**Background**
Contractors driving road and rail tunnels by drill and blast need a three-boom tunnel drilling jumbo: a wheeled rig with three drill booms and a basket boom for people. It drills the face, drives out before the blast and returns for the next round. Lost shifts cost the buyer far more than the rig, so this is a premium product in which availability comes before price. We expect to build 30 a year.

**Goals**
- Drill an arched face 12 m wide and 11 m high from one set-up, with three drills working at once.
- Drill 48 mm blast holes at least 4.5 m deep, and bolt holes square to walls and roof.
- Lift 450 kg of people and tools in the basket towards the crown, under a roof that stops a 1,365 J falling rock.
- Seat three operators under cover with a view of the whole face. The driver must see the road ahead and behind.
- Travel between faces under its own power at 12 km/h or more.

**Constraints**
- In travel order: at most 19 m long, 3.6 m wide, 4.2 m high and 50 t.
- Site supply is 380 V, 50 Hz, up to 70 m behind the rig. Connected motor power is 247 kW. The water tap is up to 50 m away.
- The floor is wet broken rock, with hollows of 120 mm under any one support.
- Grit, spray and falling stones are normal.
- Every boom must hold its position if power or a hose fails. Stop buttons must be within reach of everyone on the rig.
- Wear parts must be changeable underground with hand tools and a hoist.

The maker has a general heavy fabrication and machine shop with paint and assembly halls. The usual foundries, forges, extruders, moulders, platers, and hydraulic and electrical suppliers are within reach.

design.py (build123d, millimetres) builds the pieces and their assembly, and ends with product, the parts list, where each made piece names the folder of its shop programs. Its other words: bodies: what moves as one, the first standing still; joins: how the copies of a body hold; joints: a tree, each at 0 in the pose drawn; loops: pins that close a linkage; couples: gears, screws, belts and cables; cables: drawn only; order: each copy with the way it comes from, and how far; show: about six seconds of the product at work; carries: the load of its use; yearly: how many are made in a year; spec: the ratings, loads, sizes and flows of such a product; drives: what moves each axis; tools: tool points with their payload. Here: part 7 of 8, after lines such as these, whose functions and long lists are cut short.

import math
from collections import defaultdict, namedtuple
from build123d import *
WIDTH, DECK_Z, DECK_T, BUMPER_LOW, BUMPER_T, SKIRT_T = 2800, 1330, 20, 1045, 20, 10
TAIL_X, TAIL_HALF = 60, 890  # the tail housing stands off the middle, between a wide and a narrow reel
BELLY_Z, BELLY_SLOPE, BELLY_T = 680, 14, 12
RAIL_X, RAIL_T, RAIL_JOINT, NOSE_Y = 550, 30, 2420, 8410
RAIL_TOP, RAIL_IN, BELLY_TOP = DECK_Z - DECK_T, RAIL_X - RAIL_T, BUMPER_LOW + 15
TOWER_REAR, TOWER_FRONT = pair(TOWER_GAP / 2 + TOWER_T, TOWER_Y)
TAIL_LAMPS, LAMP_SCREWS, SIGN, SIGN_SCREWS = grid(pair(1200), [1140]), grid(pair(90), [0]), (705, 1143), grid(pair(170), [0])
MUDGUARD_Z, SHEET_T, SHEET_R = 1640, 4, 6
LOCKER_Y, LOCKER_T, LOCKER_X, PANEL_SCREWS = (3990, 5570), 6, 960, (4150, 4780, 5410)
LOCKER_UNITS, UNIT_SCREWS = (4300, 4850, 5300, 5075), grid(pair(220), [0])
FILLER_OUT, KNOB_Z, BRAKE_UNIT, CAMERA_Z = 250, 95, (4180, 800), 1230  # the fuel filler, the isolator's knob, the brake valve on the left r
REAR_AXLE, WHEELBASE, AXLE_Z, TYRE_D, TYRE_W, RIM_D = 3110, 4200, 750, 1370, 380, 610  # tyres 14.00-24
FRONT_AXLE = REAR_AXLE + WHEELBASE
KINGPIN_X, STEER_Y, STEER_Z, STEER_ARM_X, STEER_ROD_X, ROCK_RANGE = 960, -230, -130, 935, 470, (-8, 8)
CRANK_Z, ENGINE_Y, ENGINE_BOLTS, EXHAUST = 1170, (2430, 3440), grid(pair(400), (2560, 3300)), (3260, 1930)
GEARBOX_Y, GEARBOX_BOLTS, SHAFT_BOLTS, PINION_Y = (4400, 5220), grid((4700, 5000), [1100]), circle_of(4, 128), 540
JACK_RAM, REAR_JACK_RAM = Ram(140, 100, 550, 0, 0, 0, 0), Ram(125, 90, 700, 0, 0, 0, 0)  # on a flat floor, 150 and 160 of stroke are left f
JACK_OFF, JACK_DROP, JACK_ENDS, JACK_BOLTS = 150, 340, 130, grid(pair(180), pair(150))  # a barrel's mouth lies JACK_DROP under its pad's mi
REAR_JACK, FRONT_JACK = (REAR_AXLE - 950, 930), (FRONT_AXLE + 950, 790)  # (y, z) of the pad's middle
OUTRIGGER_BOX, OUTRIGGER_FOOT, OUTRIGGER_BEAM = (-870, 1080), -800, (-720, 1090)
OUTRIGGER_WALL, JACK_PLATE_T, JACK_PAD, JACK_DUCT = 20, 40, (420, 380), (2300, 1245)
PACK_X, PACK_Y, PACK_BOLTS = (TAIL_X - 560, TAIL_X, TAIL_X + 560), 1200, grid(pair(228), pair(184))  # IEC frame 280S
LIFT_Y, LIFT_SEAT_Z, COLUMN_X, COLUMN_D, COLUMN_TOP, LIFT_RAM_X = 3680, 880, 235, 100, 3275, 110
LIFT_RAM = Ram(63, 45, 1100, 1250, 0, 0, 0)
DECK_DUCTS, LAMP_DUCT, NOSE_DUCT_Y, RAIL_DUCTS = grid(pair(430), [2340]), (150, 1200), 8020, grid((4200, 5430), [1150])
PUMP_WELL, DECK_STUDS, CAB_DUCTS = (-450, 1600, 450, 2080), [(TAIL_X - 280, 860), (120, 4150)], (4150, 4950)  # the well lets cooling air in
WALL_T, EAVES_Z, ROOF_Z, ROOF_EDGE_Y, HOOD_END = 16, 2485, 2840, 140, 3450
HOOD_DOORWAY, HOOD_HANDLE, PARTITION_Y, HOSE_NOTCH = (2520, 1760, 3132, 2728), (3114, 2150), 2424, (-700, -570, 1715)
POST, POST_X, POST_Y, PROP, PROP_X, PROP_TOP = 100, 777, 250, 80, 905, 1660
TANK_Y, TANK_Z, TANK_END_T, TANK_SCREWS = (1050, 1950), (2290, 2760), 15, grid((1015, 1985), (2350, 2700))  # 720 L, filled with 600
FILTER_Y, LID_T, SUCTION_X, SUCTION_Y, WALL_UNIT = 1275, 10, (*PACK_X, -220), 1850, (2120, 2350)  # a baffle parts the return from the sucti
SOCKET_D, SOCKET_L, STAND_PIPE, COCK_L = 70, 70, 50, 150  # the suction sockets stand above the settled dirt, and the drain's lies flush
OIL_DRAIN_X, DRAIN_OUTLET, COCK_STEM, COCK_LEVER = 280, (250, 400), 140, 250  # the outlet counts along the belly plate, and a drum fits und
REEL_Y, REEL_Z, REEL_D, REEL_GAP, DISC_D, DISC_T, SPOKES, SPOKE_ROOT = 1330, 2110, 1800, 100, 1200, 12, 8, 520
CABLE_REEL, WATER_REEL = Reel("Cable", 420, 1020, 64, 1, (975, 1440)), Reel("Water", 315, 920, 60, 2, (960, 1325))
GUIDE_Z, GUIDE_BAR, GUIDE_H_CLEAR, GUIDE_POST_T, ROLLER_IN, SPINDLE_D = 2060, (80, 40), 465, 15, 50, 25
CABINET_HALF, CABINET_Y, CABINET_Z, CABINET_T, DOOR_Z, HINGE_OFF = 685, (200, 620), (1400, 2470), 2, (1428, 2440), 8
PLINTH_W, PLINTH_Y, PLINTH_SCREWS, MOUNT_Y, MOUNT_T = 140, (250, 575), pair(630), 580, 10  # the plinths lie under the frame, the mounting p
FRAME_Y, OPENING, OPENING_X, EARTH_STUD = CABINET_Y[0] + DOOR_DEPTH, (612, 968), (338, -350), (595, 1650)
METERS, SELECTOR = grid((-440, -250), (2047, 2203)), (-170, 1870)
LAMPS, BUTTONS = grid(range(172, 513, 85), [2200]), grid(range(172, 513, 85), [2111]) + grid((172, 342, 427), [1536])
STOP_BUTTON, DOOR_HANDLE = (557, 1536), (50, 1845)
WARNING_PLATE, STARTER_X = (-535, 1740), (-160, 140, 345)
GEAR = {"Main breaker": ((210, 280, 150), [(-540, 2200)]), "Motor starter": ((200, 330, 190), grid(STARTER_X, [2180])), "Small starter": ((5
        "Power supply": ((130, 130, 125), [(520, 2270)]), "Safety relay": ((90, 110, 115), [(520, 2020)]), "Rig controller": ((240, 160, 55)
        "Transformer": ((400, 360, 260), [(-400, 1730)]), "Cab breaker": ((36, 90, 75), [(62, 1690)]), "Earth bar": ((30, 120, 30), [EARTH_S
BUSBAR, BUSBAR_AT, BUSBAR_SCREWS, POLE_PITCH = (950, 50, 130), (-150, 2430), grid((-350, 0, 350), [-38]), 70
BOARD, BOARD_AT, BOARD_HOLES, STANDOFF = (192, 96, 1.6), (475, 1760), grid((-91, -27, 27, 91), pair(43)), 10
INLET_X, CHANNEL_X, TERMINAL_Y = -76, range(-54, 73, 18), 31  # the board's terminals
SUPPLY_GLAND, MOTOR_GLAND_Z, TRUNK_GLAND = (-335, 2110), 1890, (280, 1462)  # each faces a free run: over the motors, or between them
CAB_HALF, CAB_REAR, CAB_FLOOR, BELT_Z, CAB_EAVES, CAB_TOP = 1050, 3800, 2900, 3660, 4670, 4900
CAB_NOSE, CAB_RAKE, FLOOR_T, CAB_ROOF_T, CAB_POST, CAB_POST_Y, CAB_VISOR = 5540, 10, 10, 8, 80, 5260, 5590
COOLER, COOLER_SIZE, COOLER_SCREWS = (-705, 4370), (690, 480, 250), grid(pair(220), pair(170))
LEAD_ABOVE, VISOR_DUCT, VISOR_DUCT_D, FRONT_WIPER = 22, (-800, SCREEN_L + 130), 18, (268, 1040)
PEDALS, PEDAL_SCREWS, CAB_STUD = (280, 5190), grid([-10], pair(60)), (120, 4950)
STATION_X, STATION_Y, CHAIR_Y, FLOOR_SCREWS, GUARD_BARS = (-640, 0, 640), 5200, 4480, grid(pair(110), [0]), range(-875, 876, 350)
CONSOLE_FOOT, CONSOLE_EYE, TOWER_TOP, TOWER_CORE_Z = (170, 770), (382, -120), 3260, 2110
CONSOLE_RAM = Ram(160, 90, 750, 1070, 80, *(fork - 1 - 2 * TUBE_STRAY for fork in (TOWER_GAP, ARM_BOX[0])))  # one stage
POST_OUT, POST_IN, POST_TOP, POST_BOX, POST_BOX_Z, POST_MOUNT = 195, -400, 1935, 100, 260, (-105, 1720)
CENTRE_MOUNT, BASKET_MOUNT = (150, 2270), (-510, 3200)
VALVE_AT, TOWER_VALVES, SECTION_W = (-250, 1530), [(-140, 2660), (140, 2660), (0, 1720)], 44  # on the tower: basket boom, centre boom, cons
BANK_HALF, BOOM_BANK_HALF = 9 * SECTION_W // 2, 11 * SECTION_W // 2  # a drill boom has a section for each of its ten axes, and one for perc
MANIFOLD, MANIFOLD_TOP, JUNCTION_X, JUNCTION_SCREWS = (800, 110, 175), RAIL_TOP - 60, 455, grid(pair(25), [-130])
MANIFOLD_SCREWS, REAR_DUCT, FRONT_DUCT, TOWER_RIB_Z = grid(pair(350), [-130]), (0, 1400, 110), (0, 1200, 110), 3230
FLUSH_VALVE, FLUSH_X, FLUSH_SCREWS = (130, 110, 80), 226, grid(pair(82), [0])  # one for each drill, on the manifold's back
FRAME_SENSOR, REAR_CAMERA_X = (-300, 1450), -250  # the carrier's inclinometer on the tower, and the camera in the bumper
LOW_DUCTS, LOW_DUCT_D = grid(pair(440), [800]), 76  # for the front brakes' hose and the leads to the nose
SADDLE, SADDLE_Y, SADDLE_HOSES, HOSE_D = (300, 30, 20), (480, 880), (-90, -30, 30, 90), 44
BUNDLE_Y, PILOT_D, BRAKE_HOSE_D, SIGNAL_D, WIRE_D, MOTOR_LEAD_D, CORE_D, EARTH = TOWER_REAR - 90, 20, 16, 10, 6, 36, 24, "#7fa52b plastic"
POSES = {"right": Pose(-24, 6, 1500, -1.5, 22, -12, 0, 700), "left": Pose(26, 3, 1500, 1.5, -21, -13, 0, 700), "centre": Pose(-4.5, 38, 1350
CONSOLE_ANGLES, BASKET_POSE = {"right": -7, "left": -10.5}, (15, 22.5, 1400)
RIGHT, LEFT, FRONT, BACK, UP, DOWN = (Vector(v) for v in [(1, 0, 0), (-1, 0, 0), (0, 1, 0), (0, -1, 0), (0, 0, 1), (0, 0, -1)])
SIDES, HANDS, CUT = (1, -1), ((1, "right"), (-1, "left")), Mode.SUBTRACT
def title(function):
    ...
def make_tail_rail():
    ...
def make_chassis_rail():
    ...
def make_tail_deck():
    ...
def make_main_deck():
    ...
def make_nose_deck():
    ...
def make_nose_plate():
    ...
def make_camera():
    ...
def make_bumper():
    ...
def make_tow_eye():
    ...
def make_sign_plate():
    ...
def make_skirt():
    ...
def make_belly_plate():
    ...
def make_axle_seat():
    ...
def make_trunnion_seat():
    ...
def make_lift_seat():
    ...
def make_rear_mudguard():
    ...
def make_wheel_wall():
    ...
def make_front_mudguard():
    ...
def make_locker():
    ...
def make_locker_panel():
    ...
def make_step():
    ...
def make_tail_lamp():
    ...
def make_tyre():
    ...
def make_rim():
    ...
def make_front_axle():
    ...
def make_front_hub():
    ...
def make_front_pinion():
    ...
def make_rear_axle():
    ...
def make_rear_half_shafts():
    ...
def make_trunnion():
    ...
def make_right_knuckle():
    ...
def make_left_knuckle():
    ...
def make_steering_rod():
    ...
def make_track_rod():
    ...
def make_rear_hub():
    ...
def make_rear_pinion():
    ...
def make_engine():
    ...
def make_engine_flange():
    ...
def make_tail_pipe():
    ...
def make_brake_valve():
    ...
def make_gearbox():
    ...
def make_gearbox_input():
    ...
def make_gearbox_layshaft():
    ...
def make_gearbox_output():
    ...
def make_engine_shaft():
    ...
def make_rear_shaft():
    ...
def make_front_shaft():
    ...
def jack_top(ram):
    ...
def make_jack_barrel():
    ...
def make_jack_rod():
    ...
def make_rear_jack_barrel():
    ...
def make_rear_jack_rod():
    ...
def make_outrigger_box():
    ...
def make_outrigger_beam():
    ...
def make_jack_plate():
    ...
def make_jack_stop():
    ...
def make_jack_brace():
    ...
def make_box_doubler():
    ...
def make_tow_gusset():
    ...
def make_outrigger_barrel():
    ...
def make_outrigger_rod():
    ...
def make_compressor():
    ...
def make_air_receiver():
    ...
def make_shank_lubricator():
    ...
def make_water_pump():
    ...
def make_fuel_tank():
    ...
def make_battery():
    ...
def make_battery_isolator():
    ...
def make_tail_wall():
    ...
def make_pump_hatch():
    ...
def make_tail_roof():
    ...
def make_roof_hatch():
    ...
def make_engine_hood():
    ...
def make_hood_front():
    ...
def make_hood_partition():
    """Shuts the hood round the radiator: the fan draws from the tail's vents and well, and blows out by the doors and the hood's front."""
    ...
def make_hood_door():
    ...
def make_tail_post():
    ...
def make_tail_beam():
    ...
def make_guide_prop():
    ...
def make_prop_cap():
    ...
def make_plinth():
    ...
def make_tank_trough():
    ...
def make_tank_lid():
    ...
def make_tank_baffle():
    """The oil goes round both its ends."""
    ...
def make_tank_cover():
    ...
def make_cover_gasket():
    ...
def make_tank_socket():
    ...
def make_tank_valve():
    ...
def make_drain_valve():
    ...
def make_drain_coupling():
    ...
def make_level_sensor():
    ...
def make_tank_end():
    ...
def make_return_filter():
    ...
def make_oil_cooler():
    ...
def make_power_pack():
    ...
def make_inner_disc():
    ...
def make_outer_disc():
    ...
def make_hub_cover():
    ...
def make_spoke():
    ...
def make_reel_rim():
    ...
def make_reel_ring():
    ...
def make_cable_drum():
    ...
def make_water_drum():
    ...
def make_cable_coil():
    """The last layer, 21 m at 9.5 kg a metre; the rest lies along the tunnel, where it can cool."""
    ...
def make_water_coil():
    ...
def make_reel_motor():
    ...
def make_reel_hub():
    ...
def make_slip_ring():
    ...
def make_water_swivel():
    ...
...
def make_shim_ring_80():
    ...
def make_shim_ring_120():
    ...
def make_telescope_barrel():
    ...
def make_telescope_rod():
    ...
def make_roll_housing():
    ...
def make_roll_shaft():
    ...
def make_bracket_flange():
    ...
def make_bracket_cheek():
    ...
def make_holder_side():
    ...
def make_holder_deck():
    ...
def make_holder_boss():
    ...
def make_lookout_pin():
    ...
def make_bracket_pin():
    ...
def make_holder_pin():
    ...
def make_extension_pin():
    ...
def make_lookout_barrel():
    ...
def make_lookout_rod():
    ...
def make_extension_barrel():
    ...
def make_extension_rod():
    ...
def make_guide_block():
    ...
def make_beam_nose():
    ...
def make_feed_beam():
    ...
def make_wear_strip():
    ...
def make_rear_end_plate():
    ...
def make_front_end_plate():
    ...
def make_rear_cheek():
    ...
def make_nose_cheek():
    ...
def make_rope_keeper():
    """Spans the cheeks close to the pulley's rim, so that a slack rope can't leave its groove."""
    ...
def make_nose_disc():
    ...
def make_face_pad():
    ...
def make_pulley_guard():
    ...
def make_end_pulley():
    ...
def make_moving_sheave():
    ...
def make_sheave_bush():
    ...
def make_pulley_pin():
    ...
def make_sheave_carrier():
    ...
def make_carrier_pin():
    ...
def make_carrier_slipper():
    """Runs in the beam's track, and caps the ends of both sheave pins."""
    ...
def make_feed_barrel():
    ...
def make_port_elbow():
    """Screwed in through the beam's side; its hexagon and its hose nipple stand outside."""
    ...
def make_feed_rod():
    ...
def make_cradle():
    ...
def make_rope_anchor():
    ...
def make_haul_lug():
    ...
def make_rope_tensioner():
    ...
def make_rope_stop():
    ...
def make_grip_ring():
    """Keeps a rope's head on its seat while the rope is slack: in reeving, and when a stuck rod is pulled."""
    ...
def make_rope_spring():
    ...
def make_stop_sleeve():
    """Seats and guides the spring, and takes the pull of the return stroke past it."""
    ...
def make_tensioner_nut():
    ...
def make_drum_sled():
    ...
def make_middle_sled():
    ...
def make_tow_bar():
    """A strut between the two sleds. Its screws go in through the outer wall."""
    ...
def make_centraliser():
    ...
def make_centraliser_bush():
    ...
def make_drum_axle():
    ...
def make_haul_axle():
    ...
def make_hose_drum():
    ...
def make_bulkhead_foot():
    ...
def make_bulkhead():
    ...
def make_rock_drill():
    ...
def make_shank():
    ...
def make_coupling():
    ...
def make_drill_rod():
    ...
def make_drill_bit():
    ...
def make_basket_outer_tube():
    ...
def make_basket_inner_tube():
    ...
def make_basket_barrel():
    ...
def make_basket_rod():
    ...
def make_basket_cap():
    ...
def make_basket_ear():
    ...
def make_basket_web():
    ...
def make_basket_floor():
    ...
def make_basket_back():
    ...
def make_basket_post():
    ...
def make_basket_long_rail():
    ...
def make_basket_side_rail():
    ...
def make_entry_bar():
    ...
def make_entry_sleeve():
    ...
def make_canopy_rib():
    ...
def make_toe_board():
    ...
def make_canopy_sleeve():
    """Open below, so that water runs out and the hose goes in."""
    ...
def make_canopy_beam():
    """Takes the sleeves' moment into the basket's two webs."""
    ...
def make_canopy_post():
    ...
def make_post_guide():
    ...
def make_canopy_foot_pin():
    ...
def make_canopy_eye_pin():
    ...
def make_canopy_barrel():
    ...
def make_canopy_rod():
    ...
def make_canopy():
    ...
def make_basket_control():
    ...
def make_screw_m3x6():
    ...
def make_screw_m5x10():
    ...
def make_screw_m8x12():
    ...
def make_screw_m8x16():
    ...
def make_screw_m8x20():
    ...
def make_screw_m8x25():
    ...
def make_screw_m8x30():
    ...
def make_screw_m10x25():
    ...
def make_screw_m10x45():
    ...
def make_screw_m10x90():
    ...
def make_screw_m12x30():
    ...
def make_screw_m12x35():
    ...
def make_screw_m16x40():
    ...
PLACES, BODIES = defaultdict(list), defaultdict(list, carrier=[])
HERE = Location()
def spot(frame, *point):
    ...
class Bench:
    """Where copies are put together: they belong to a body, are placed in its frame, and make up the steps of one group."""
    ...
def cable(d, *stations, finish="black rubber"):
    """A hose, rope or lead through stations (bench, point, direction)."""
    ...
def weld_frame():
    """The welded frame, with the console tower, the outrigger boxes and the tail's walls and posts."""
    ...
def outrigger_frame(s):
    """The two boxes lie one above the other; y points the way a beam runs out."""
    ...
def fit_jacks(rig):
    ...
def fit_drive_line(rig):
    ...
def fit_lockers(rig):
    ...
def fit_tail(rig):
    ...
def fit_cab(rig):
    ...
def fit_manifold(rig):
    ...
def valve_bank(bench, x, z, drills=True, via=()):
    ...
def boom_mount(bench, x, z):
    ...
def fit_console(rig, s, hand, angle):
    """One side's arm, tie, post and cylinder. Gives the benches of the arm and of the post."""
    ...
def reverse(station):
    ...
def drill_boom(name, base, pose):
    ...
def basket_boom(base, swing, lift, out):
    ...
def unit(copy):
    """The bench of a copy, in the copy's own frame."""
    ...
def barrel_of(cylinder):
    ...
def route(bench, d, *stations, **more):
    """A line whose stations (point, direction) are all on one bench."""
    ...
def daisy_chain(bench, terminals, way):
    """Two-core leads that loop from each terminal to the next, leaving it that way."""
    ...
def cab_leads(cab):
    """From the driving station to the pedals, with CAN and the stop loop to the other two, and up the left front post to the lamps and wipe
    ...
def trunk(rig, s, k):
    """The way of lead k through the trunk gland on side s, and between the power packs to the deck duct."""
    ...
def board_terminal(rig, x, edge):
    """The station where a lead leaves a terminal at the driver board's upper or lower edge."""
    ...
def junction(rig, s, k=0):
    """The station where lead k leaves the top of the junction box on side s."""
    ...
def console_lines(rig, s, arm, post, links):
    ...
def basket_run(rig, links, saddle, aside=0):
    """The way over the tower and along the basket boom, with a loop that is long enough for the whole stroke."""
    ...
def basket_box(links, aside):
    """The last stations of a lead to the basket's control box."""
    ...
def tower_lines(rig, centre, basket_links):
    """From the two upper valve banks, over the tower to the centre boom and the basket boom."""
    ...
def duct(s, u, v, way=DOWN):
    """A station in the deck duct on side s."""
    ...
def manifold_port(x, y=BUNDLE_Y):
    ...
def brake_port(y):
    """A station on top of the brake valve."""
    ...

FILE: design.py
def to_outrigger(rig, s, u=0):
    """From the nose deck to the cylinder's foot in the box that is open on side s."""
    box = rig.on("carrier", outrigger_frame(-s))
    return [(rig, (s * 600, NOSE_DUCT_Y + 150 + u, DECK_Z + 50), RIGHT * s), *[(rig, (-800 - u, NOSE_Y + 30, 1130), DOWN)] * (s < 0),
            (box, ((s - 1) * 90, OUTRIGGER_BOX[0] - 90 - u, 80), DOWN), (box, (u, OUTRIGGER_FOOT - 34, 0), FRONT)]


def oil_lines(rig):
    """Tank, pumps, manifold, valve banks and the carrier's cylinders; back through the cooler and the filter."""
    port, wall = TANK_Z[0] + STAND_PIPE - SOCKET_L - COCK_L, TAIL_HALF - WALL_T
    for x, s, u in zip(PACK_X, (-1, 1, 1), (-55, -55, -5)):
        route(rig, 60, ((x, SUCTION_Y, port), DOWN), ((x, SUCTION_Y, DECK_Z + 400), DOWN))
        route(rig, HOSE_D, ((x, PACK_Y + 700, DECK_Z + 160), DOWN), ((s * (430 + u), 2200, DECK_Z + 90), FRONT), duct(s, u, 0),
              *[((s * (430 + u), y, 1010), FRONT) for y in (2700, 5300)], manifold_port(s * (355 + u)))
    (y, z), cooler, bank = WALL_UNIT, TAIL_X + wall - 250, TAIL_X - wall + 85
    route(rig, 50, ((cooler, y + 50, z - 160), LEFT), duct(1, -55, 50), *[((320, at, 1010), FRONT) for at in (2750, 5300)], manifold_port(240))
    route(rig, 50, ((cooler, y + 50, z + 160), LEFT), ((TAIL_X + 100, 2080, 2680), UP), ((TAIL_X, 1960, 2802), BACK), ((TAIL_X, FILTER_Y + 60, 2802), BACK))
    # The drain hose falls all the way: between two pumps, down the well and back to its coupling in the belly plate.
    x = DRAIN_OUTLET[0]
    cable(50, (unit("Drain valve-1"), (0, 0, COCK_L), UP), (rig, (x, SUCTION_Y, DECK_Z + 330), DOWN), (rig, (x, SUCTION_Y - 30, DECK_Z + 30), (0, -1, -2)),
          (rig, (x, PUMP_WELL[1] - 50, RAIL_TOP - 55), (0, -15, -1)), (rig, (x, 650, RAIL_TOP - 125), (0, -15, -1)), (unit("Drain coupling-1"), (0, 0, SOCKET_L), DOWN))
    # The diesel's pump feeds the tail bank, and beyond it the manifold, while the rig travels.
    pump = CRANK_Z + 330
    route(rig, 60, ((SUCTION_X[3], SUCTION_Y, port), DOWN), ((-430, 2120, 1830), (-1, 1, -0.5)), ((-608, PARTITION_Y, MUDGUARD_Z + 38), FRONT), ((-470, 2720, MUDGUARD_Z + 70), (2, 1, 0)), ((-270, 2760, pump + 50), (1, 0, -3)))
    route(rig, 32, ((-290, 2860, pump + 38), (-1, 0, 1)), ((-560, 2800, MUDGUARD_Z + 50), (-1, -1, 0)), ((-670, PARTITION_Y, MUDGUARD_Z + 38), BACK), ((-560, 2250, 2100), UP), ((bank, y, z + 176), LEFT))
    served = [(32, [*[((-320, at, 1010), FRONT) for at in (2750, 5300)], manifold_port(-240)]),
              (PILOT_D, [((-400, 2550, 800), DOWN), ((-250, REAR_AXLE + STEER_Y - 55, AXLE_Z + STEER_Z), FRONT)]),
              *[(PILOT_D, [((x, 2400, JACK_DUCT[1] - 30), RIGHT * s) for x in [0] * (s > 0)] + [((s * RAIL_X, *JACK_DUCT), RIGHT * s), ((s * (RAIL_X + JACK_OFF), REAR_JACK[0] + 80, JACK_DUCT[1] - 30), BACK)]) for s in SIDES],
              *[(PILOT_D, [((-280 + 12 * s, at, 1080), FRONT) for at in (2700, 3450)] + [((s * LIFT_RAM_X, LIFT_Y - LIFT_RAM.bore * 0.6, LIFT_SEAT_Z + 100), FRONT)]) for s in SIDES]]
    for k, ((d, way), at) in enumerate(zip(served, ((-55, 50), (-15, 55), (10, 55), (-10, -15), (35, 55), (60, 55)))):
        route(rig, d, ((bank, y, z + 132 - 44 * k), RIGHT), duct(-1, *at), *way)
    for k, (s, motor) in enumerate(zip(SIDES, ("Reel motor-1", "Reel motor-2"))):
        cable(PILOT_D, (rig, (bank, y, z - 132 - 44 * k), RIGHT), (rig, (TAIL_X + s * 600, 1950, 2080), (s > 0, -1, 0)), (unit(motor), (125, 0, -150), LEFT))
    # Brakes: the tail bank charges the accumulators; the valve feeds each axle's brakes, and holds the parking brake off.
    (middle, level), (x, _) = BRAKE_UNIT, LOW_DUCTS[0]
    route(rig, BRAKE_HOSE_D, ((bank - 45, y, z - BANK_HALF + 1), DOWN), ((-560, 2260, 1850), (1, 0, -1)), duct(-1, 55, -110), *[((-485, at, 965), FRONT) for at in (2600, 3900)], brake_port(-150))
    cable(BRAKE_HOSE_D, (rig, (x, middle - 200, level), BACK), (rig, (x + 60, 3600, level - 160), BACK), (rig.on("rear axle", HERE), (x, REAR_AXLE + 100, AXLE_Z), BACK))
    route(rig, BRAKE_HOSE_D, ((x, middle + 200, level), FRONT), ((x, TOWER_FRONT + 100, level), FRONT), ((x, FRONT_AXLE - 115, AXLE_Z), FRONT))
    route(rig, BRAKE_HOSE_D, ((x, middle + 200, level + 30), FRONT), ((-260, GEARBOX_Y[0] + 330, 900), RIGHT))
    # The tower's lowest bank serves the consoles, the outriggers and the front jacks.
    for x, z in TOWER_VALVES:
        route(rig, HOSE_D, ((x / 2, BUNDLE_Y - 60, MANIFOLD_TOP), UP), ((x / 2, BUNDLE_Y - 60, z - 300), UP), ((x, TOWER_REAR - 85, z - 100), FRONT))
    for k, (s, hand) in enumerate(HANDS):
        start = lambda v: [(rig, (s * 12, TOWER_REAR - 56 + v, TOWER_VALVES[2][1] - BANK_HALF + 1), DOWN), (rig, (s * 12, TOWER_REAR + 35, REAR_DUCT[1] + v), FRONT), (rig, (s * 12, TOWER_REAR + 60, REAR_DUCT[1] + v), FRONT)]
        ahead = lambda v: [*start(v), *[(rig, (s * 12, y, FRONT_DUCT[1] + v), FRONT) for y in (TOWER_FRONT - 60, NOSE_DUCT_Y - 200)], (rig, (s * 12, NOSE_DUCT_Y - v, DECK_Z), UP)]
        cable(PILOT_D, *start(24), (barrel_of(f"{hand} console"), (0, 450, -s * CONSOLE_RAM.bore * 0.6), UP * s))
        cable(PILOT_D, *ahead(0), (rig, (s * 800, FRONT_JACK[0], DECK_Z + 90), RIGHT * s), (unit(f"Jack barrel-{k + 1}"), (JACK_OFF, 0, jack_top(JACK_RAM)), DOWN))
        cable(PILOT_D, *ahead(-24), *to_outrigger(rig, s))


def locker_lines(rig):
    """Water, air, fuel and battery leads."""
    floor, (y, z), cooler, (near, high), (far, _) = BELLY_Z + LOCKER_T, WALL_UNIT, TAIL_X + TAIL_HALF - WALL_T - 250, *RAIL_DUCTS
    compressor, receiver, pump, isolator = LOCKER_UNITS
    route(rig, 50, ((TAIL_X + TAIL_HALF - 400, REEL_Y, REEL_Z), LEFT), ((420, 1950, REEL_Z), FRONT), ((450, y - 40, z), UP), ((cooler, y - 50, z + 160), RIGHT))
    route(rig, 50, ((cooler, y - 50, z - 160), LEFT), duct(1, 0, 50), ((400, 2700, 1090), FRONT), ((400, far - 200, 1220), FRONT), ((RAIL_X, far - 30, high + 30), RIGHT), ((LOCKER_X + 320, pump, floor + 320), DOWN))
    route(rig, 32, ((LOCKER_X + 150, pump, floor + 247), UP), ((RAIL_X, far + 30, high), LEFT), ((250, far + 100, 1080), (-1, 1, 0)), manifold_port(160))
    route(rig, PILOT_D, ((LOCKER_X + 100, compressor + 145, floor + 520), UP), ((LOCKER_X + 100, receiver, floor + 404), DOWN))
    route(rig, PILOT_D, ((LOCKER_X - 200, receiver, floor + 404), UP), ((RAIL_X + 120, far - 150, 1200), FRONT), ((RAIL_X, far + 20, high + 50), LEFT), ((200, far + 80, 1090), (-1, 1, 0)), manifold_port(100))
    oiler = lambda x, way: ((LOCKER_X - x, isolator + 25, floor + 200), way)
    route(rig, BRAKE_HOSE_D, ((LOCKER_X - 30, receiver, floor + 404), UP), ((LOCKER_X - 30, isolator + 25, floor + 404), DOWN), oiler(30, DOWN))
    route(rig, BRAKE_HOSE_D, oiler(65, UP), ((RAIL_X + 170, far - 160, 1130), (-1, 2, 0)), ((RAIL_X, far - 10, high - 55), LEFT), ((160, far + 60, 1050), (-1, 1, 0)), manifold_port(50))
    route(rig, SIGNAL_D, oiler(95, UP), ((RAIL_X + 150, far - 140, 1160), (-1, 2, 0)), ((RAIL_X, far + 55, high + 30), LEFT), ((JUNCTION_X + 25, TOWER_REAR - MANIFOLD[2], MANIFOLD_TOP - 85), FRONT))
    route(rig, SIGNAL_D, ((-LOCKER_X + 150, near, floor + 480), UP), ((-RAIL_X, near, high + 50), RIGHT), ((-400, 3950, 1200), BACK), ((-400, 3300, 1200), BACK), ((-210, 3050, 1200), RIGHT))  # fuel
    pole = lambda k, s, way: ((-LOCKER_X - 220, LOCKER_UNITS[k] + s * 55, floor + 250), way)
    stud = lambda x, way: ((-LOCKER_X - x, isolator, floor + 160), way)
    route(rig, PILOT_D, pole(1, -1, UP), ((-RAIL_X, receiver, 1050), RIGHT))  # earth strap
    route(rig, PILOT_D, pole(1, 1, UP), pole(2, -1, DOWN))  # the batteries in series
    route(rig, PILOT_D, pole(2, 1, UP), ((-LOCKER_X - 160, isolator + 120, 1060), BACK), stud(150, DOWN))
    route(rig, PILOT_D, stud(90, UP), ((-RAIL_X, far, high - 40), RIGHT), ((-440, 5200, 1250), BACK), ((-440, 3500, 1250), BACK), ((-210, 3200, CRANK_Z), RIGHT))  # starter
    starter = lambda k: [(rig, (TAIL_X + GEAR["Small starter"][1][k][0], MOUNT_Y - 97, 1615), BACK), (rig, (TAIL_X + 100, 350 + 25 * k, 1660), RIGHT)]
    charger = [(rig, (TAIL_X + x, y, z), way) for x, y, z, way in ((570, MOUNT_Y - 80, 2205, DOWN), (620, 420, 1800, DOWN), (400, 400, 1440, LEFT))]
    for s, y, v, source, end in ((1, near, 0, starter(0) + trunk(rig, 1, 1), ((LOCKER_X - 200, compressor - 80, floor + 320), DOWN)),
                                 (1, far, 25, starter(1) + trunk(rig, 1, 2), ((LOCKER_X - 200, pump, floor + 302), DOWN)), (-1, far, 0, charger + trunk(rig, -1, 0), stud(30, DOWN))):
        way = [duct(s, 50, v), ((s * 450, 2700, 1170 + v), FRONT), ((s * 450, y - 200, 1190 + v), FRONT), ((s * RAIL_X, y - 10, high - v), RIGHT * s), end]
        cable(PILOT_D, *source, *[(rig, *station) for station in way])


def supply_leads(rig):
    """The trailing cable and the hose onto their reels, and 380 V from the slip ring to the breaker and from the starters to the packs."""
    guide, back, box = GUIDE_Z + GUIDE_BAR[1], CABINET_Y[1], rig.on("carrier", Pos(TAIL_X, 0))
    route(rig, CABLE_REEL.line, ((-2050, -2300, 32), (1, 1, 0)), ((-1420, -750, 90), (1, 1, 0.6)), ((-1145, -300, 790), (0.2, 0.3, 1)), ((-1085, -20, 1900), (0, 0.3, 1)),
          ((-1060, POST_Y, guide + 300), (0, 1, 0.7)), ((-1060, REEL_Y, REEL_Z + CABLE_REEL.core / 2 + 1.5 * CABLE_REEL.line - 4), FRONT))
    route(rig, WATER_REEL.line, ((1720, -2200, 30), FRONT), ((1670, -700, 130), (0, 0.6, 1)), ((1520, -250, 1500), (-0.2, 0.3, 1)), ((1400, 20, guide - 20), (-0.5, 0.7, 1)),
          ((1250, POST_Y, guide + 270), (-0.3, 1, 1)), ((1180, REEL_Y, REEL_Z + 610), FRONT))
    (x, z), (breaker, high) = SUPPLY_GLAND, GEAR["Main breaker"][1][0]
    route(box, CABLE_REEL.line, ((x - 50, REEL_Y - 86, REEL_Z), BACK), ((x, back + 60, z), BACK), ((x, back - 15, z), BACK))
    for k in (-1, 0, 1):
        start, end = Vector(x + 20 * k, back - 15, z + 20 * (k == 0)), Vector(breaker - POLE_PITCH * k, MOUNT_Y - 112, high - 112)
        route(box, CORE_D, (start, BACK), ((start.X, end.Y, start.Z), BACK), (((start.X + end.X) / 2, 365 - 35 * k, (start.Z + end.Z) / 2), (end.X - start.X, 0, end.Z - start.Z)), (end, FRONT))
    route(box, CORE_D, ((x, back - 15, z - 20), BACK), ((x + 130, 350, 1960), RIGHT), ((EARTH_STUD[0] - 160, 350, 1700), (1, 0, -1)), ((EARTH_STUD[0], MOUNT_Y - 30, EARTH_STUD[1] - 25), FRONT), finish=EARTH)
    for starter, pack, s in zip(STARTER_X, PACK_X, (-1, 0, 1)):
        terminal = ((pack - TAIL_X - s * 110, PACK_Y - 200, MOTOR_GLAND_Z), (s, 0.5, 0)) if s else ((85, PACK_Y - 290, MOTOR_GLAND_Z), FRONT)
        route(box, MOTOR_LEAD_D, ((starter, MOUNT_Y - 122, 2015), DOWN), *[((starter, y, MOTOR_GLAND_Z), FRONT) for y in (MOUNT_Y + 5, back + 55)], terminal)


def to_cab(rig, u, v, s=1):
    """The way of a line that comes from behind (s = 1) or ahead, through the main deck and the cab's floor. It hangs in a loop when the cab is down."""
    deck, floor = CAB_DUCTS
    return [(rig, (-330, deck - s * 200, 1235), FRONT * s), (rig, (u - 100, deck + v, 1235), RIGHT), (rig, (u, deck + v, DECK_Z), UP), (rig, (u, 4500, 1550 - v), FRONT), (rig.on("cab", HERE), (u, floor + v, CAB_FLOOR), UP)]


def carrier_leads(rig, basket_links):
    """The 24 V, CAN, stop and 220 V lines of the carrier."""
    under, face, cab, box = MANIFOLD_TOP, TOWER_REAR - MANIFOLD[2], rig.on("cab", HERE), rig.on("carrier", Pos(TAIL_X, 0))
    on = lambda bench, *stations: [(bench, *station) for station in stations]
    controller = lambda x: (box, (x, MOUNT_Y - 41, 1625), BACK)
    relay = lambda x: on(box, ((x, MOUNT_Y - 86, 1975), BACK), ((x, 430, 1850), DOWN))
    output = lambda k: [board_terminal(rig, CHANNEL_X[k] + 2.5, UP), (box, (BOARD_AT[0] + CHANNEL_X[k], MOUNT_Y - 55, 1835), BACK), (box, (BOARD_AT[0] + CHANNEL_X[k], MOUNT_Y - 95, 1790), DOWN)]
    across = lambda k: (box, (150, 400 + 12 * k, 1500), LEFT)

    def under_deck(s, k, end):
        """From the cabinet along the rail on side s, as far as y = end."""
        return trunk(rig, s, k) + on(rig, duct(s, 18 * k - 65, -110), *[((s * 505, y, under + 40 - 11 * k), FRONT) for y in (2500, end)])

    cable(PILOT_D, controller(280), *under_deck(1, 0, 5500), (rig, (JUNCTION_X, face, under - 50), FRONT))
    # From one junction box to the other by the three flushing valves, and on to the carrier's inclinometer, the rear camera and the cable reel's turn counter.
    plugs = [(JUNCTION_X, face), *[(s * FLUSH_X, face - FLUSH_VALVE[2]) for s in (1, 0, -1)], (-JUNCTION_X, face)]
    for (a, near), (b, far) in zip(plugs, plugs[1:]):
        route(rig, SIGNAL_D, ((a - 10, near, under - 20), BACK), (((a + b) / 2, face - FLUSH_VALVE[2] - 80, under - 20), LEFT), ((b + 10, far, under - 20), FRONT))
    cable(SIGNAL_D, junction(rig, -1, 2), (rig, (-JUNCTION_X + 40, BUNDLE_Y, DECK_Z + 10), (1, 0.5, 1)), (unit("Inclinometer-1"), (45, 0, 14), LEFT))
    route(rig, SIGNAL_D, ((-JUNCTION_X - 15, face, under - 40), BACK), *[((-465, y, under + 45), BACK) for y in (5450, 600)], *[((REAR_CAMERA_X, y, CAMERA_Z + LEAD_ABOVE), BACK) for y in (100, 0)])
    cable(SIGNAL_D, (unit("Valve bank-1"), (-65, 6 - BANK_HALF, 40), BACK), (rig, (-600, 1900, 2020), (1, -2, 0)), (unit("Slip ring-1"), (87, 0, 200), LEFT))
    for k, (x, z) in enumerate(TOWER_VALVES):
        cable(SIGNAL_D, junction(rig, 1, k + 2), (rig, (x + 65, TOWER_REAR - 40, z + 6 - (BOOM_BANK_HALF if k == 1 else BANK_HALF)), UP))
    cable(SIGNAL_D, (rig, (-JUNCTION_X - 30, face, under - 20), BACK), *[(rig, (-485, y, under + 25), BACK) for y in (5500, 2700)], (rig, *duct(-1, 65, 25, UP)), (rig, (-500, 2290, 1870), (-1, 0, 1)), (unit("Valve bank-1"), (65, 6 - BANK_HALF, 40), FRONT))
    cable(SIGNAL_D, controller(310), *trunk(rig, 1, 6), *on(rig, ((TAIL_X + 280, 2200, 1700), UP), ((TAIL_X - 100, 2050, 2700), UP)), (unit("Level sensor-1"), (0, 25, 25), BACK))
    for s, (x, z) in zip((-1, 1), TAIL_LAMPS):
        cable(SIGNAL_D, controller(200 + 50 * s), *trunk(rig, s, 5), *on(rig, duct(s, 25, -110), *[((s * 480, y, under), BACK) for y in (2000, 400)], ((s * RAIL_IN, *LAMP_DUCT), RIGHT * s),
              ((x - s * 150, LAMP_DUCT[0], z + 30), RIGHT * s), ((x, 0, z), BACK)))

    # The stop loop, from the safety relay to the cab's stations and to the basket.
    station = lambda x: (cab, (x, STATION_Y - 70, CAB_FLOOR + 250), FRONT)
    cable(SIGNAL_D, *relay(510), across(0), *under_deck(-1, 3, 3700), *to_cab(rig, 0, 0), station(0))
    cable(SIGNAL_D, *relay(530), *under_deck(1, 3, 5400), *on(rig, ((300, face + 10, DECK_Z), UP), ((-280, TOWER_REAR - 150, 2400), UP), ((-280, TOWER_REAR - 60, TOWER_TOP), UP)),
          *basket_run(rig, basket_links, 90, 6), *basket_box(basket_links, 6))
    # The driver board's last three outputs: dump valve, the diesel's run input, parking brake release.
    cable(SIGNAL_D, *output(5), *under_deck(1, 4, 5400), (rig, (350, face, under - 50), FRONT))
    cable(SIGNAL_D, *output(6), across(1), *under_deck(-1, 4, 2550), (rig, (-210, 2850, 1280), RIGHT))
    cable(SIGNAL_D, *output(7), across(2), *under_deck(-1, 6, 3900), (rig, *brake_port(-80)))
    # CAN to the gearbox, the brake valve and the diesel, and the leads to the nose camera, the outriggers' transducers and the front jacks' pressure sensors.
    route(rig, SIGNAL_D, ((-JUNCTION_X, face, under - 90), BACK), ((-260, GEARBOX_Y[1] - 100, 1200), RIGHT))
    route(rig, SIGNAL_D, ((-260, GEARBOX_Y[0] + 280, 950), LEFT), brake_port(150))
    route(rig, SIGNAL_D, ((-210, 3260, 1120), LEFT), ((-420, 3600, 1120), FRONT), brake_port(80))
    (x, z), nose = LOW_DUCTS[1], lambda v: [((40, NOSE_DUCT_Y + v, DECK_Z), UP)]
    ends = [on(rig, ((0, NOSE_Y + RAIL_T, CAMERA_Z + LEAD_ABOVE), FRONT))] + [[*on(rig, *nose(10 * s)), *to_outrigger(rig, s, 25)] for s in SIDES]
    ends += [[*on(rig, *nose(22 * s), ((s * 800, FRONT_JACK[0] - 30, DECK_Z + 90), RIGHT * s)), (unit(f"Jack barrel-{k}"), (JACK_OFF, -30 * s, jack_top(JACK_RAM)), DOWN)] for k, s in enumerate(SIDES, 1)]
    for v, end in zip((-11, 0, 11, -22, 22), ends):
        cable(SIGNAL_D, *on(rig, ((JUNCTION_X + v, face + 30, under - MANIFOLD[1]), DOWN), *[((x + v, y, z), FRONT) for y in (TOWER_REAR - 10, TOWER_FRONT + 10)], ((x / 2 + v, 7000, 1150), FRONT), ((40 + v, NOSE_DUCT_Y - 200, 1200), FRONT)), *end)

    for s in SIDES:  # the rear jacks' pressure sensors
        (y, high), along_rail = JACK_DUCT, [((s * 475, at, under + 10), BACK) for at in (5450, 2600)]
        route(rig, SIGNAL_D, ((s * (JUNCTION_X + 25), face, under - 65), BACK), *along_rail, *[((s * at, y, high - 17), RIGHT * s) for at in (RAIL_IN, RAIL_X)], ((s * (RAIL_X + JACK_OFF), REAR_JACK[0] + 80, high - 70), BACK))
    # To the cab: 24 V with CAN, the pedal's pilot hose, the air conditioner's own three-core cable, and an earth strap.
    cable(PILOT_D, *on(rig, ((-JUNCTION_X, face, under - 60), BACK), ((-330, 5200, under), BACK)), *to_cab(rig, 0, 24, -1), station(30))
    cable(BRAKE_HOSE_D, reverse((rig, *brake_port(0))), *to_cab(rig, 24, 0)[1:], *on(cab, ((110, CAB_DUCTS[1] + 30, CAB_FLOOR + 90), RIGHT), ((PEDALS[0] - 65, PEDALS[1] - 100, CAB_FLOOR + 30), FRONT)))
    post = CAB_POST + 28 - CAB_IN
    inside = [((-130, CAB_DUCTS[1] + 40, CAB_FLOOR + 110), (-1, 1, 0)), ((-320, STATION_Y, CAB_FLOOR + 25), FRONT), *[((x, CAB_NOSE - 140, CAB_FLOOR + 25), LEFT) for x in (-480, -800)],
              *[((post, CAB_POST_Y, z), UP) for z in (CAB_FLOOR + 400, CAB_EAVES - 70)], *[((post, y, CAB_TOP - 50), BACK) for y in (CAB_POST_Y - 200, CAB_REAR + 500)], ((COOLER[0], CAB_REAR, COOLER[1]), BACK)]
    cable(PILOT_D, (box, (GEAR["Cab breaker"][1][0][0], MOUNT_Y - 40, 1645), DOWN), *under_deck(-1, 1, 3700), *to_cab(rig, -24, 0), *on(cab, *inside))
    cable(SIGNAL_D, (rig, (*DECK_STUDS[1], DECK_Z + 18), UP), (rig, (CAB_STUD[0], 4500, 1550), FRONT), (cab, (*CAB_STUD, CAB_FLOOR - 18), UP), finish=EARTH)
    cab_leads(cab)


def cabinet_leads(rig):
    box, face, smalls = rig.on("carrier", Pos(TAIL_X, 0)), MOUNT_Y - 40, GEAR["Small starter"][1]
    top = lambda piece: GEAR[piece][1][0][1] + GEAR[piece][0][1] / 2
    tap = lambda d, x, *way: route(box, d, *[((at, face, z), DOWN) for at, z in ((x, BUSBAR_AT[1] - BUSBAR[1] / 2), *way)])
    # Three 240 mm2 links join breaker and busbar. Each load has a tap-off of its own: 3 x 70 for a pack's starter, 3 x 6 behind fuses for the others.
    for k in (-1, 0, 1):
        x = GEAR["Main breaker"][1][0][0] + POLE_PITCH * k
        tap(CORE_D, x, (x, top("Main breaker")))
    for x in STARTER_X:
        tap(MOTOR_LEAD_D, x - 55, (x - 55, top("Motor starter")))
    for at, (x, _) in zip((-35, -10), smalls):
        tap(16, at, (at, 2000), (x + 18, top("Small starter")))
    tap(16, -410, (-410, top("Transformer")))
    route(box, SIGNAL_D, ((555, face, 2205), DOWN), ((555, face, 2075), DOWN))  # supply to safety relay
    route(box, SIGNAL_D, ((-275, face, 1910), UP), ((-275, face - 60, 2310), UP), ((-230, face - 60, 2375), RIGHT), ((330, face - 60, 2375), RIGHT), ((430, face, 2390), RIGHT), ((480, face, 2335), DOWN))  # transformer to supply
    route(box, SIGNAL_D, ((-200, 410, 1830), RIGHT), ((-20, 410, 1830), RIGHT), ((GEAR["Cab breaker"][1][0][0], face, 1735), DOWN))  # transformer to the cab's breaker
    route(box, SIGNAL_D, ((460, face, 2205), DOWN), ((460, face, 1920), DOWN), ((335, face, 1750), LEFT))  # supply to controller
    route(box, WIRE_D, ((-450, face, 2060), DOWN), ((-400, 480, 1960), RIGHT), ((-150, 400, 1950), RIGHT), ((60, 450, 1800), (1, 0, -1)), ((140, MOUNT_Y - 55, 1720), FRONT))  # the breaker's metering to the controller
    route(box, WIRE_D, ((475, face - 30, 2000), LEFT), ((410, face - 30, 1900), DOWN), ((310, face + 10, 1770), DOWN))  # the relay tells the controller of a stop
    cable(WIRE_D, board_terminal(rig, INLET_X - 2.5, UP), (box, (490, face, 1965), UP))
    coils = [((x + 50, face, 2015), UP) for x in STARTER_X] + [((x - 12, face - 40, z + 95), DOWN) for x, z in smalls]
    for k, coil in enumerate(coils):
        cable(WIRE_D, board_terminal(rig, CHANNEL_X[k] + 2.5, UP), *[(box, (x, face + 20 - 8 * k, 1835), LEFT) for x in (390, coil[0][0] + 60) if k != 2], (box, *coil))
    for k, x in enumerate(CHANNEL_X):
        cable(WIRE_D, board_terminal(rig, x, DOWN), *[(box, (at, face + 18, 1690 - 8 * k), LEFT) for at in (380, 335)])
    doors = {hand: box.on(f"{hand} cabinet door", box.frame) for _, hand in HANDS}
    for hand, devices in (("right", [*LAMPS, *BUTTONS[4::-1], *BUTTONS[5:]]), ("left", [*METERS, SELECTOR])):
        daisy_chain(doors[hand], [(x, CABINET_Y[0] + 50, z) for x, z in devices], FRONT)
    for s, (x, z), source in ((1, LAMPS[4], (300, MOUNT_Y - 55, 1720)), (1, STOP_BUTTON, (550, MOUNT_Y - 86, 1975)), (-1, METERS[0], (120, MOUNT_Y - 55, 1720)), (-1, SELECTOR, (-560, MOUNT_Y - 150, 2150))):
        bight = [(box, (-150, 290, 1950), LEFT)] * (source[0] * s < 0) + [(box, (s * 620, 290, (z + source[2]) / 2 + 60), (0, -1, math.copysign(1, z - source[2])))]  # beside the hinge
        cable(SIGNAL_D, (box, source, BACK), *bight, (doors[dict(HANDS)[s]], (x + s * 50, CABINET_Y[0] + 90, z), LEFT * s), (doors[dict(HANDS)[s]], (x, CABINET_Y[0] + 50, z), BACK))
    # Protective earth: from the bar to the frame, the transformer's secondary and each door.
    (x, z), bar = EARTH_STUD, MOUNT_Y - 30
    cable(PILOT_D, (box, (x, bar + 8, z - 48), BACK), (box, (400, 375, 1440), LEFT), *trunk(rig, -1, 2)[:3], (rig, (*DECK_STUDS[0], DECK_Z + 18), DOWN), finish=EARTH)
    route(box, SIGNAL_D, ((x, bar, z - 3), BACK), ((400, 410, 1580), LEFT), ((-200, 410, 1580), LEFT), finish=EARTH)
    for s, hand in HANDS:
        cable(WIRE_D, (box, (x, bar, z + 20 + 10 * s), BACK), *[(box, (at, 280, z + 10), LEFT) for at in (400, -500) if s < 0], (doors[hand], (s * x, CABINET_Y[0] + SHEET_T + 18, z), BACK), finish=EARTH)


def lay_lines(rig, consoles, booms, basket_links):
    for s, hand in HANDS:
        console_lines(rig, s, *consoles[hand], booms[hand])
    tower_lines(rig, booms["centre"], basket_links)
    carrier_leads(rig, basket_links)
    for lines in (oil_lines, locker_lines, supply_leads, cabinet_leads):
        lines(rig)


rig = Bench("carrier")
rig.mount("frame", weld_frame(), UP)
fit_jacks(rig)
fit_manifold(rig)
fit_drive_line(rig)
fit_lockers(rig)
fit_tail(rig)
consoles = {hand: fit_console(rig, s, hand, CONSOLE_ANGLES[hand]) for s, hand in HANDS}

for place in TOWER_VALVES:
    valve_bank(rig, *place, drills=place == TOWER_VALVES[1], via=[UP * 2000])
fit_cab(rig)
booms = {"centre": drill_boom("centre", boom_mount(rig, *CENTRE_MOUNT), POSES["centre"])}
basket_links = basket_boom(boom_mount(rig, *BASKET_MOUNT), *BASKET_POSE)
for s, hand in HANDS:
    mount = spot(consoles[hand][1].frame, s * POST_MOUNT[0], 0, POST_MOUNT[1])
    booms[hand] = drill_boom(hand, boom_mount(consoles[hand][1], mount.X, mount.Z), POSES[hand])
lay_lines(rig, consoles, booms, basket_links)


def every_boom(axis, *values):
    return {f"{name} {axis}": value for name, value in zip(POSES, values * 3)}


BACK_OFF = {**every_boom("feed extension", 0), **every_boom("telescope", -600), **every_boom("roll-over", 30, -50, 35), "basket telescope": 600, "cab lift": -300}
NEXT_HOLE = {"right swing": 10, "right head swing": -10, "right lift": 10, "right head tilt": -10, "right look-out": -4, "basket swing": 6, "basket lift": 8, "basket level": -8}


def copies(make):
    piece = make()
    return [place * piece for place in PLACES[title(make)]]


if __name__ == "__main__":
    assembly = Compound(children=[
        *copies(make_tail_rail),  # Tail rail
        *copies(make_chassis_rail),  # Chassis rail
        *copies(make_tail_deck),  # Tail deck
        *copies(make_main_deck),  # Main deck
        *copies(make_nose_deck),  # Nose deck
        *copies(make_nose_plate),  # Nose plate
        *copies(make_camera),  # Camera
        *copies(make_bumper),  # Bumper
        *copies(make_tow_eye),  # Tow eye
        *copies(make_sign_plate),  # Sign plate
        *copies(make_skirt),  # Skirt
        *copies(make_belly_plate),  # Belly plate
        *copies(make_axle_seat),  # Axle seat
        *copies(make_trunnion_seat),  # Trunnion seat
        *copies(make_lift_seat),  # Lift seat
        *copies(make_rear_mudguard),  # Rear mudguard
        *copies(make_wheel_wall),  # Wheel wall
        *copies(make_front_mudguard),  # Front mudguard
        *copies(make_locker),  # Locker
        *copies(make_locker_panel),  # Locker panel
        *copies(make_step),  # Step
        *copies(make_tail_lamp),  # Tail lamp
        *copies(make_tyre),  # Tyre
        *copies(make_rim),  # Rim
        *copies(make_front_axle),  # Front axle
        *copies(make_front_hub),  # Front hub
        *copies(make_front_pinion),  # Front pinion
        *copies(make_rear_axle),  # Rear axle
        *copies(make_rear_half_shafts),  # Rear half shafts
        *copies(make_trunnion),  # Trunnion
        *copies(make_right_knuckle),  # Right knuckle
        *copies(make_left_knuckle),  # Left knuckle
        *copies(make_steering_rod),  # Steering rod
        *copies(make_track_rod),  # Track rod
        *copies(make_rear_hub),  # Rear hub
        *copies(make_rear_pinion),  # Rear pinion
        *copies(make_engine),  # Engine
        *copies(make_engine_flange),  # Engine flange
        *copies(make_tail_pipe),  # Tail pipe
        *copies(make_brake_valve),  # Brake valve
        *copies(make_gearbox),  # Gearbox
        *copies(make_gearbox_input),  # Gearbox input
        *copies(make_gearbox_layshaft),  # Gearbox layshaft
        *copies(make_gearbox_output),  # Gearbox output
        *copies(make_engine_shaft),  # Engine shaft
        *copies(make_rear_shaft),  # Rear shaft
        *copies(make_front_shaft),  # Front shaft
        *copies(make_jack_barrel),  # Jack barrel
        *copies(make_jack_rod),  # Jack rod
        *copies(make_rear_jack_barrel),  # Rear jack barrel
        *copies(make_rear_jack_rod),  # Rear jack rod
        *copies(make_outrigger_box),  # Outrigger box
        *copies(make_outrigger_beam),  # Outrigger beam
        *copies(make_jack_plate),  # Jack plate
        *copies(make_jack_stop),  # Jack stop
        *copies(make_jack_brace),  # Jack brace
        *copies(make_box_doubler),  # Box doubler
        *copies(make_tow_gusset),  # Tow gusset
        *copies(make_outrigger_barrel),  # Outrigger barrel
        *copies(make_outrigger_rod),  # Outrigger rod
        *copies(make_compressor),  # Compressor
        *copies(make_air_receiver),  # Air receiver
        *copies(make_shank_lubricator),  # Shank lubricator
        *copies(make_water_pump),  # Water pump
        *copies(make_fuel_tank),  # Fuel tank
        *copies(make_battery),  # Battery
        *copies(make_battery_isolator),  # Battery isolator
        *copies(make_tail_wall),  # Tail wall
        *copies(make_pump_hatch),  # Pump hatch
        *copies(make_tail_roof),  # Tail roof
        *copies(make_roof_hatch),  # Roof hatch
        *copies(make_engine_hood),  # Engine hood
        *copies(make_hood_front),  # Hood front
        *copies(make_hood_partition),  # Hood partition
        *copies(make_hood_door),  # Hood door
        *copies(make_tail_post),  # Tail post
        *copies(make_tail_beam),  # Tail beam
        *copies(make_guide_prop),  # Guide prop
        *copies(make_prop_cap),  # Prop cap
        *copies(make_plinth),  # Plinth
        *copies(make_tank_trough),  # Tank trough
        *copies(make_tank_lid),  # Tank lid
        *copies(make_tank_baffle),  # Tank baffle
        *copies(make_tank_cover),  # Tank cover
        *copies(make_cover_gasket),  # Cover gasket
        *copies(make_tank_socket),  # Tank socket
        *copies(make_tank_valve),  # Tank valve
        *copies(make_drain_valve),  # Drain valve
        *copies(make_drain_coupling),  # Drain coupling
        *copies(make_level_sensor),  # Level sensor
        *copies(make_tank_end),  # Tank end
        *copies(make_return_filter),  # Return filter
        *copies(make_oil_cooler),  # Oil cooler
        *copies(make_power_pack),  # Power pack
        *copies(make_inner_disc),  # Inner disc
        *copies(make_outer_disc),  # Outer disc
        *copies(make_hub_cover),  # Hub cover
        *copies(make_spoke),  # Spoke
        *copies(make_reel_rim),  # Reel rim
        *copies(make_reel_ring),  # Reel ring
        *copies(make_cable_drum),  # Cable drum
        *copies(make_water_drum),  # Water drum
        *copies(make_cable_coil),  # Cable coil
        *copies(make_water_coil),  # Water coil
        *copies(make_reel_motor),  # Reel motor
        *copies(make_reel_hub),  # Reel hub
        *copies(make_slip_ring),  # Slip ring
        *copies(make_water_swivel),  # Water swivel
        *copies(make_cable_bracket),  # Cable bracket
        *copies(make_water_bracket),  # Water bracket
        *copies(make_bracket_rib),  # Bracket rib
        *copies(make_cable_guide_bar),  # Cable guide bar
        *copies(make_water_guide_bar),  # Water guide bar
        *copies(make_guide_post),  # Guide post
        *copies(make_roller_spindle),  # Roller spindle
        *copies(make_guide_roller),  # Guide roller
        *copies(make_cabinet_shell),  # Cabinet shell
        *copies(make_cabinet_end),  # Cabinet end
        *copies(make_cabinet_frame),  # Cabinet frame
        *copies(make_mounting_plate),  # Mounting plate
        *copies(make_cabinet_sill),  # Cabinet sill
        *copies(make_cabinet_stay),  # Cabinet stay
        *copies(make_right_door),  # Right door
        *copies(make_left_door),  # Left door
        *copies(make_door_tongue),  # Door tongue
        *copies(make_warning_plate),  # Warning plate
        *copies(make_cabinet_seal),  # Cabinet seal
        *copies(make_earth_stud),  # Earth stud
        *copies(make_hinge_pin),  # Hinge pin
        *copies(make_hinge_leaf),  # Hinge leaf
        *copies(make_green_lamp),  # Green lamp
        *copies(make_fault_lamp),  # Fault lamp
        *copies(make_push_button),  # Push button
        *copies(make_stop_button),  # Stop button
        *copies(make_panel_meter),  # Panel meter
        *copies(make_selector_switch),  # Selector switch
        *copies(make_latch_housing),  # Latch housing
        *copies(make_latch_handle),  # Latch handle
        *copies(make_latch_cam),  # Latch cam
        *copies(make_cam_washer),  # Cam washer
        *copies(make_panel_nut),  # Panel nut
        *copies(make_supply_gland),  # Supply gland
        *copies(make_trunk_gland),  # Trunk gland
        *copies(make_motor_gland),  # Motor gland
        *copies(make_gland_nut_75),  # Gland nut 75
        *copies(make_gland_nut_50),  # Gland nut 50
        *copies(make_main_breaker),  # Main breaker
        *copies(make_busbar),  # Busbar
        *copies(make_motor_starter),  # Motor starter
        *copies(make_small_starter),  # Small starter
        *copies(make_cab_breaker),  # Cab breaker
        *copies(make_earth_bar),  # Earth bar
        *copies(make_power_supply),  # Power supply
        *copies(make_safety_relay),  # Safety relay
        *copies(make_rig_controller),  # Rig controller
        *copies(make_transformer),  # Transformer
        *copies(make_driver_board),  # Driver board
        *copies(make_board_spacer),  # Board spacer
        *copies(make_lift_column),  # Lift column
        *copies(make_column_socket),  # Column socket
        *copies(make_lift_yoke),  # Lift yoke
        *copies(make_upper_carriage),  # Upper carriage
        *copies(make_lower_carriage),  # Lower carriage
        *copies(make_column_bush),  # Column bush
        *copies(make_cab_fork),  # Cab fork
        *copies(make_lift_barrel),  # Lift barrel
        *copies(make_lift_rod),  # Lift rod
        *copies(make_cab_floor),  # Cab floor
        *copies(make_cab_post),  # Cab post
        *copies(make_cab_apron),  # Cab apron
        *copies(make_cab_rear_frame),  # Cab rear frame
        *copies(make_cab_front_frame),  # Cab front frame
        *copies(make_cab_flank),  # Cab flank
        *copies(make_cab_side_frame),  # Cab side frame
        *copies(make_cab_door),  # Cab door
        *copies(make_grab_rail),  # Grab rail
        *copies(make_cab_latch_housing),  # Cab latch housing
        *copies(make_outside_handle),  # Outside handle
        *copies(make_inside_handle),  # Inside handle
        *copies(make_roof_cheek),  # Roof cheek
        *copies(make_roof_gutter),  # Roof gutter
        *copies(make_cab_roof),  # Cab roof
        *copies(make_guard_bar),  # Guard bar
        *copies(make_rear_pane),  # Rear pane
        *copies(make_quarter_pane),  # Quarter pane
        *copies(make_side_pane),  # Side pane
        *copies(make_door_pane),  # Door pane
        *copies(make_windscreen),  # Windscreen
        *copies(make_cab_seal),  # Cab seal
        *copies(make_air_conditioner),  # Air conditioner
        *copies(make_work_lamp),  # Work lamp
        *copies(make_wiper),  # Wiper
        *copies(make_front_wiper),  # Front wiper
        *copies(make_pedals),  # Pedals
        *copies(make_grommet),  # Grommet
        *copies(make_duct_grommet),  # Duct grommet
        *copies(make_seat),  # Seat
        *copies(make_drilling_station),  # Drilling station
        *copies(make_driving_station),  # Driving station
        *copies(make_tower_rear),  # Tower rear
        *copies(make_tower_front),  # Tower front
        *copies(make_tower_core),  # Tower core
        *copies(make_tower_rib),  # Tower rib
        *copies(make_arm_side),  # Arm side
        *copies(make_arm_box),  # Arm box
        *copies(make_tie_bar),  # Tie bar
        *copies(make_arm_boss),  # Arm boss
        *copies(make_tie_boss),  # Tie boss
        *copies(make_pivot_bush),  # Pivot bush
        *copies(make_pivot_pin),  # Pivot pin
        *copies(make_console_pin),  # Console pin
        *copies(make_arm_pin),  # Arm pin
        *copies(make_console_barrel),  # Console barrel
        *copies(make_console_rod),  # Console rod
        *copies(make_post_front),  # Post front
        *copies(make_post_rear),  # Post rear
        *copies(make_post_box),  # Post box
        *copies(make_post_cap),  # Post cap
        *copies(make_light_pole),  # Light pole
        *copies(make_light_base),  # Light base
        *copies(make_light_guard),  # Light guard
        *copies(make_floodlight),  # Floodlight
        *copies(make_hose_clamp),  # Hose clamp
        *copies(make_valve_bank),  # Valve bank
        *copies(make_boom_valve_bank),  # Boom valve bank
        *copies(make_inclinometer),  # Inclinometer
        *copies(make_manifold),  # Manifold
        *copies(make_flushing_valve),  # Flushing valve
        *copies(make_junction_box),  # Junction box
        *copies(make_valve_cover),  # Valve cover
        *copies(make_boom_plate),  # Boom plate
        *copies(make_boom_dowel),  # Boom dowel
        *copies(make_head_plate),  # Head plate
        *copies(make_swing_lug),  # Swing lug
        *copies(make_boom_ear),  # Boom ear
        *copies(make_root_lug),  # Root lug
        *copies(make_head_lug),  # Head lug
        *copies(make_swing_web),  # Swing web
        *copies(make_root_web),  # Root web
        *copies(make_cross_link),  # Cross link
        *copies(make_root_block),  # Root block
        *copies(make_head_block),  # Head block
        *copies(make_grease_nipple),  # Grease nipple
        *copies(make_main_bush),  # Main bush
        *copies(make_root_bush),  # Root bush
        *copies(make_head_bush),  # Head bush
        *copies(make_main_pin),  # Main pin
        *copies(make_keeper_plate),  # Keeper plate
        *copies(make_root_yaw_pin),  # Root yaw pin
        *copies(make_root_pitch_pin),  # Root pitch pin
        *copies(make_head_yaw_pin),  # Head yaw pin
        *copies(make_head_pitch_pin),  # Head pitch pin
        *copies(make_root_shaft),  # Root shaft
        *copies(make_head_shaft),  # Head shaft
        *copies(make_angle_sensor),  # Angle sensor
        *copies(make_sensor_magnet),  # Sensor magnet
        *copies(make_sensor_arm),  # Sensor arm
        *copies(make_root_barrel),  # Root barrel
        *copies(make_root_rod),  # Root rod
        *copies(make_root_ball),  # Root ball
        *copies(make_head_barrel),  # Head barrel
        *copies(make_head_rod),  # Head rod
        *copies(make_head_ball),  # Head ball
        *copies(make_outer_tube),  # Outer tube
        *copies(make_inner_tube),  # Inner tube
        *copies(make_outer_cap),  # Outer cap
        *copies(make_inner_cap),  # Inner cap
        *copies(make_root_cheek),  # Root cheek
        *copies(make_head_cheek),  # Head cheek
        *copies(make_mouth_collar),  # Mouth collar
        *copies(make_scraper),  # Scraper
        *copies(make_scraper_washer),  # Scraper washer
        *copies(make_mouth_pad),  # Mouth pad
        *copies(make_tail_pad),  # Tail pad
        *copies(make_pad_peg),  # Pad peg
        *copies(make_pad_shim),  # Pad shim
        *copies(make_top_doubler),  # Top doubler
        *copies(make_mouth_doubler),  # Mouth doubler
        *copies(make_hose_saddle),  # Hose saddle
        *copies(make_clamp_shell),  # Clamp shell
        *copies(make_outer_pin),  # Outer pin
        *copies(make_inner_pin),  # Inner pin
        *copies(make_shim_ring),  # Shim ring
        *copies(make_shim_ring_70),  # Shim ring 70
        *copies(make_shim_ring_80),  # Shim ring 80
        *copies(make_shim_ring_120),  # Shim ring 120
        *copies(make_telescope_barrel),  # Telescope barrel
        *copies(make_telescope_rod),  # Telescope rod
        *copies(make_roll_housing),  # Roll housing
        *copies(make_roll_shaft),  # Roll shaft
        *copies(make_bracket_flange),  # Bracket flange
        *copies(make_bracket_cheek),  # Bracket cheek
        *copies(make_holder_side),  # Holder side
        *copies(make_holder_deck),  # Holder deck
        *copies(make_holder_boss),  # Holder boss
        *copies(make_lookout_pin),  # Lookout pin
        *copies(make_bracket_pin),  # Bracket pin
        *copies(make_holder_pin),  # Holder pin
        *copies(make_extension_pin),  # Extension pin
        *copies(make_lookout_barrel),  # Lookout barrel
        *copies(make_lookout_rod),  # Lookout rod
        *copies(make_extension_barrel),  # Extension barrel
        *copies(make_extension_rod),  # Extension rod
        *copies(make_guide_block),  # Guide block
        *copies(make_beam_nose),  # Beam nose
        *copies(make_feed_beam),  # Feed beam
        *copies(make_wear_strip),  # Wear strip
        *copies(make_rear_end_plate),  # Rear end plate
        *copies(make_front_end_plate),  # Front end plate
        *copies(make_rear_cheek),  # Rear cheek
        *copies(make_nose_cheek),  # Nose cheek
        *copies(make_rope_keeper),  # Rope keeper
        *copies(make_nose_disc),  # Nose disc
        *copies(make_face_pad),  # Face pad
        *copies(make_pulley_guard),  # Pulley guard
        *copies(make_end_pulley),  # End pulley
        *copies(make_moving_sheave),  # Moving sheave
        *copies(make_sheave_bush),  # Sheave bush
        *copies(make_pulley_pin),  # Pulley pin
        *copies(make_sheave_carrier),  # Sheave carrier
        *copies(make_carrier_pin),  # Carrier pin
        *copies(make_carrier_slipper),  # Carrier slipper
        *copies(make_feed_barrel),  # Feed barrel
        *copies(make_port_elbow),  # Port elbow
        *copies(make_feed_rod),  # Feed rod
        *copies(make_cradle),  # Cradle
        *copies(make_rope_anchor),  # Rope anchor
        *copies(make_haul_lug),  # Haul lug
        *copies(make_rope_tensioner),  # Rope tensioner
        *copies(make_rope_stop),  # Rope stop
        *copies(make_grip_ring),  # Grip ring
        *copies(make_rope_spring),  # Rope spring
        *copies(make_stop_sleeve),  # Stop sleeve
        *copies(make_tensioner_nut),  # Tensioner nut
        *copies(make_drum_sled),  # Drum sled
        *copies(make_middle_sled),  # Middle sled
        *copies(make_tow_bar),  # Tow bar
        *copies(make_centraliser),  # Centraliser
        *copies(make_centraliser_bush),  # Centraliser bush
        *copies(make_drum_axle),  # Drum axle
        *copies(make_haul_axle),  # Haul axle
        *copies(make_hose_drum),  # Hose drum
        *copies(make_bulkhead_foot),  # Bulkhead foot
        *copies(make_bulkhead),  # Bulkhead
        *copies(make_rock_drill),  # Rock drill
        *copies(make_shank),  # Shank
        *copies(make_coupling),  # Coupling
        *copies(make_drill_rod),  # Drill rod
        *copies(make_drill_bit),  # Drill bit
        *copies(make_basket_outer_tube),  # Basket outer tube
        *copies(make_basket_inner_tube),  # Basket inner tube
        *copies(make_basket_barrel),  # Basket barrel
        *copies(make_basket_rod),  # Basket rod
        *copies(make_basket_cap),  # Basket cap
        *copies(make_basket_ear),  # Basket ear
        *copies(make_basket_web),  # Basket web
        *copies(make_basket_floor),  # Basket floor
        *copies(make_basket_back),  # Basket back
        *copies(make_basket_post),  # Basket post
        *copies(make_basket_long_rail),  # Basket long rail
        *copies(make_basket_side_rail),  # Basket side rail
        *copies(make_entry_bar),  # Entry bar
        *copies(make_entry_sleeve),  # Entry sleeve
        *copies(make_canopy_rib),  # Canopy rib
        *copies(make_toe_board),  # Toe board
        *copies(make_canopy_sleeve),  # Canopy sleeve
        *copies(make_canopy_beam),  # Canopy beam
        *copies(make_canopy_post),  # Canopy post
        *copies(make_post_guide),  # Post guide
        *copies(make_canopy_foot_pin),  # Canopy foot pin
        *copies(make_canopy_eye_pin),  # Canopy eye pin
        *copies(make_canopy_barrel),  # Canopy barrel
        *copies(make_canopy_rod),  # Canopy rod
        *copies(make_canopy),  # Canopy
        *copies(make_basket_control),  # Basket control
        *copies(make_screw_m3x6),  # Screw m3x6
        *copies(make_screw_m5x10),  # Screw m5x10
        *copies(make_screw_m8x12),  # Screw m8x12
        *copies(make_screw_m8x16),  # Screw m8x16
        *copies(make_screw_m8x20),  # Screw m8x20
        *copies(make_screw_m8x25),  # Screw m8x25
        *copies(make_screw_m8x30),  # Screw m8x30
        *copies(make_screw_m10x25),  # Screw m10x25
        *copies(make_screw_m10x45),  # Screw m10x45
        *copies(make_screw_m10x90),  # Screw m10x90
        *copies(make_screw_m12x30),  # Screw m12x30
        *copies(make_screw_m12x35),  # Screw m12x35
        *copies(make_screw_m16x40),  # Screw m16x40
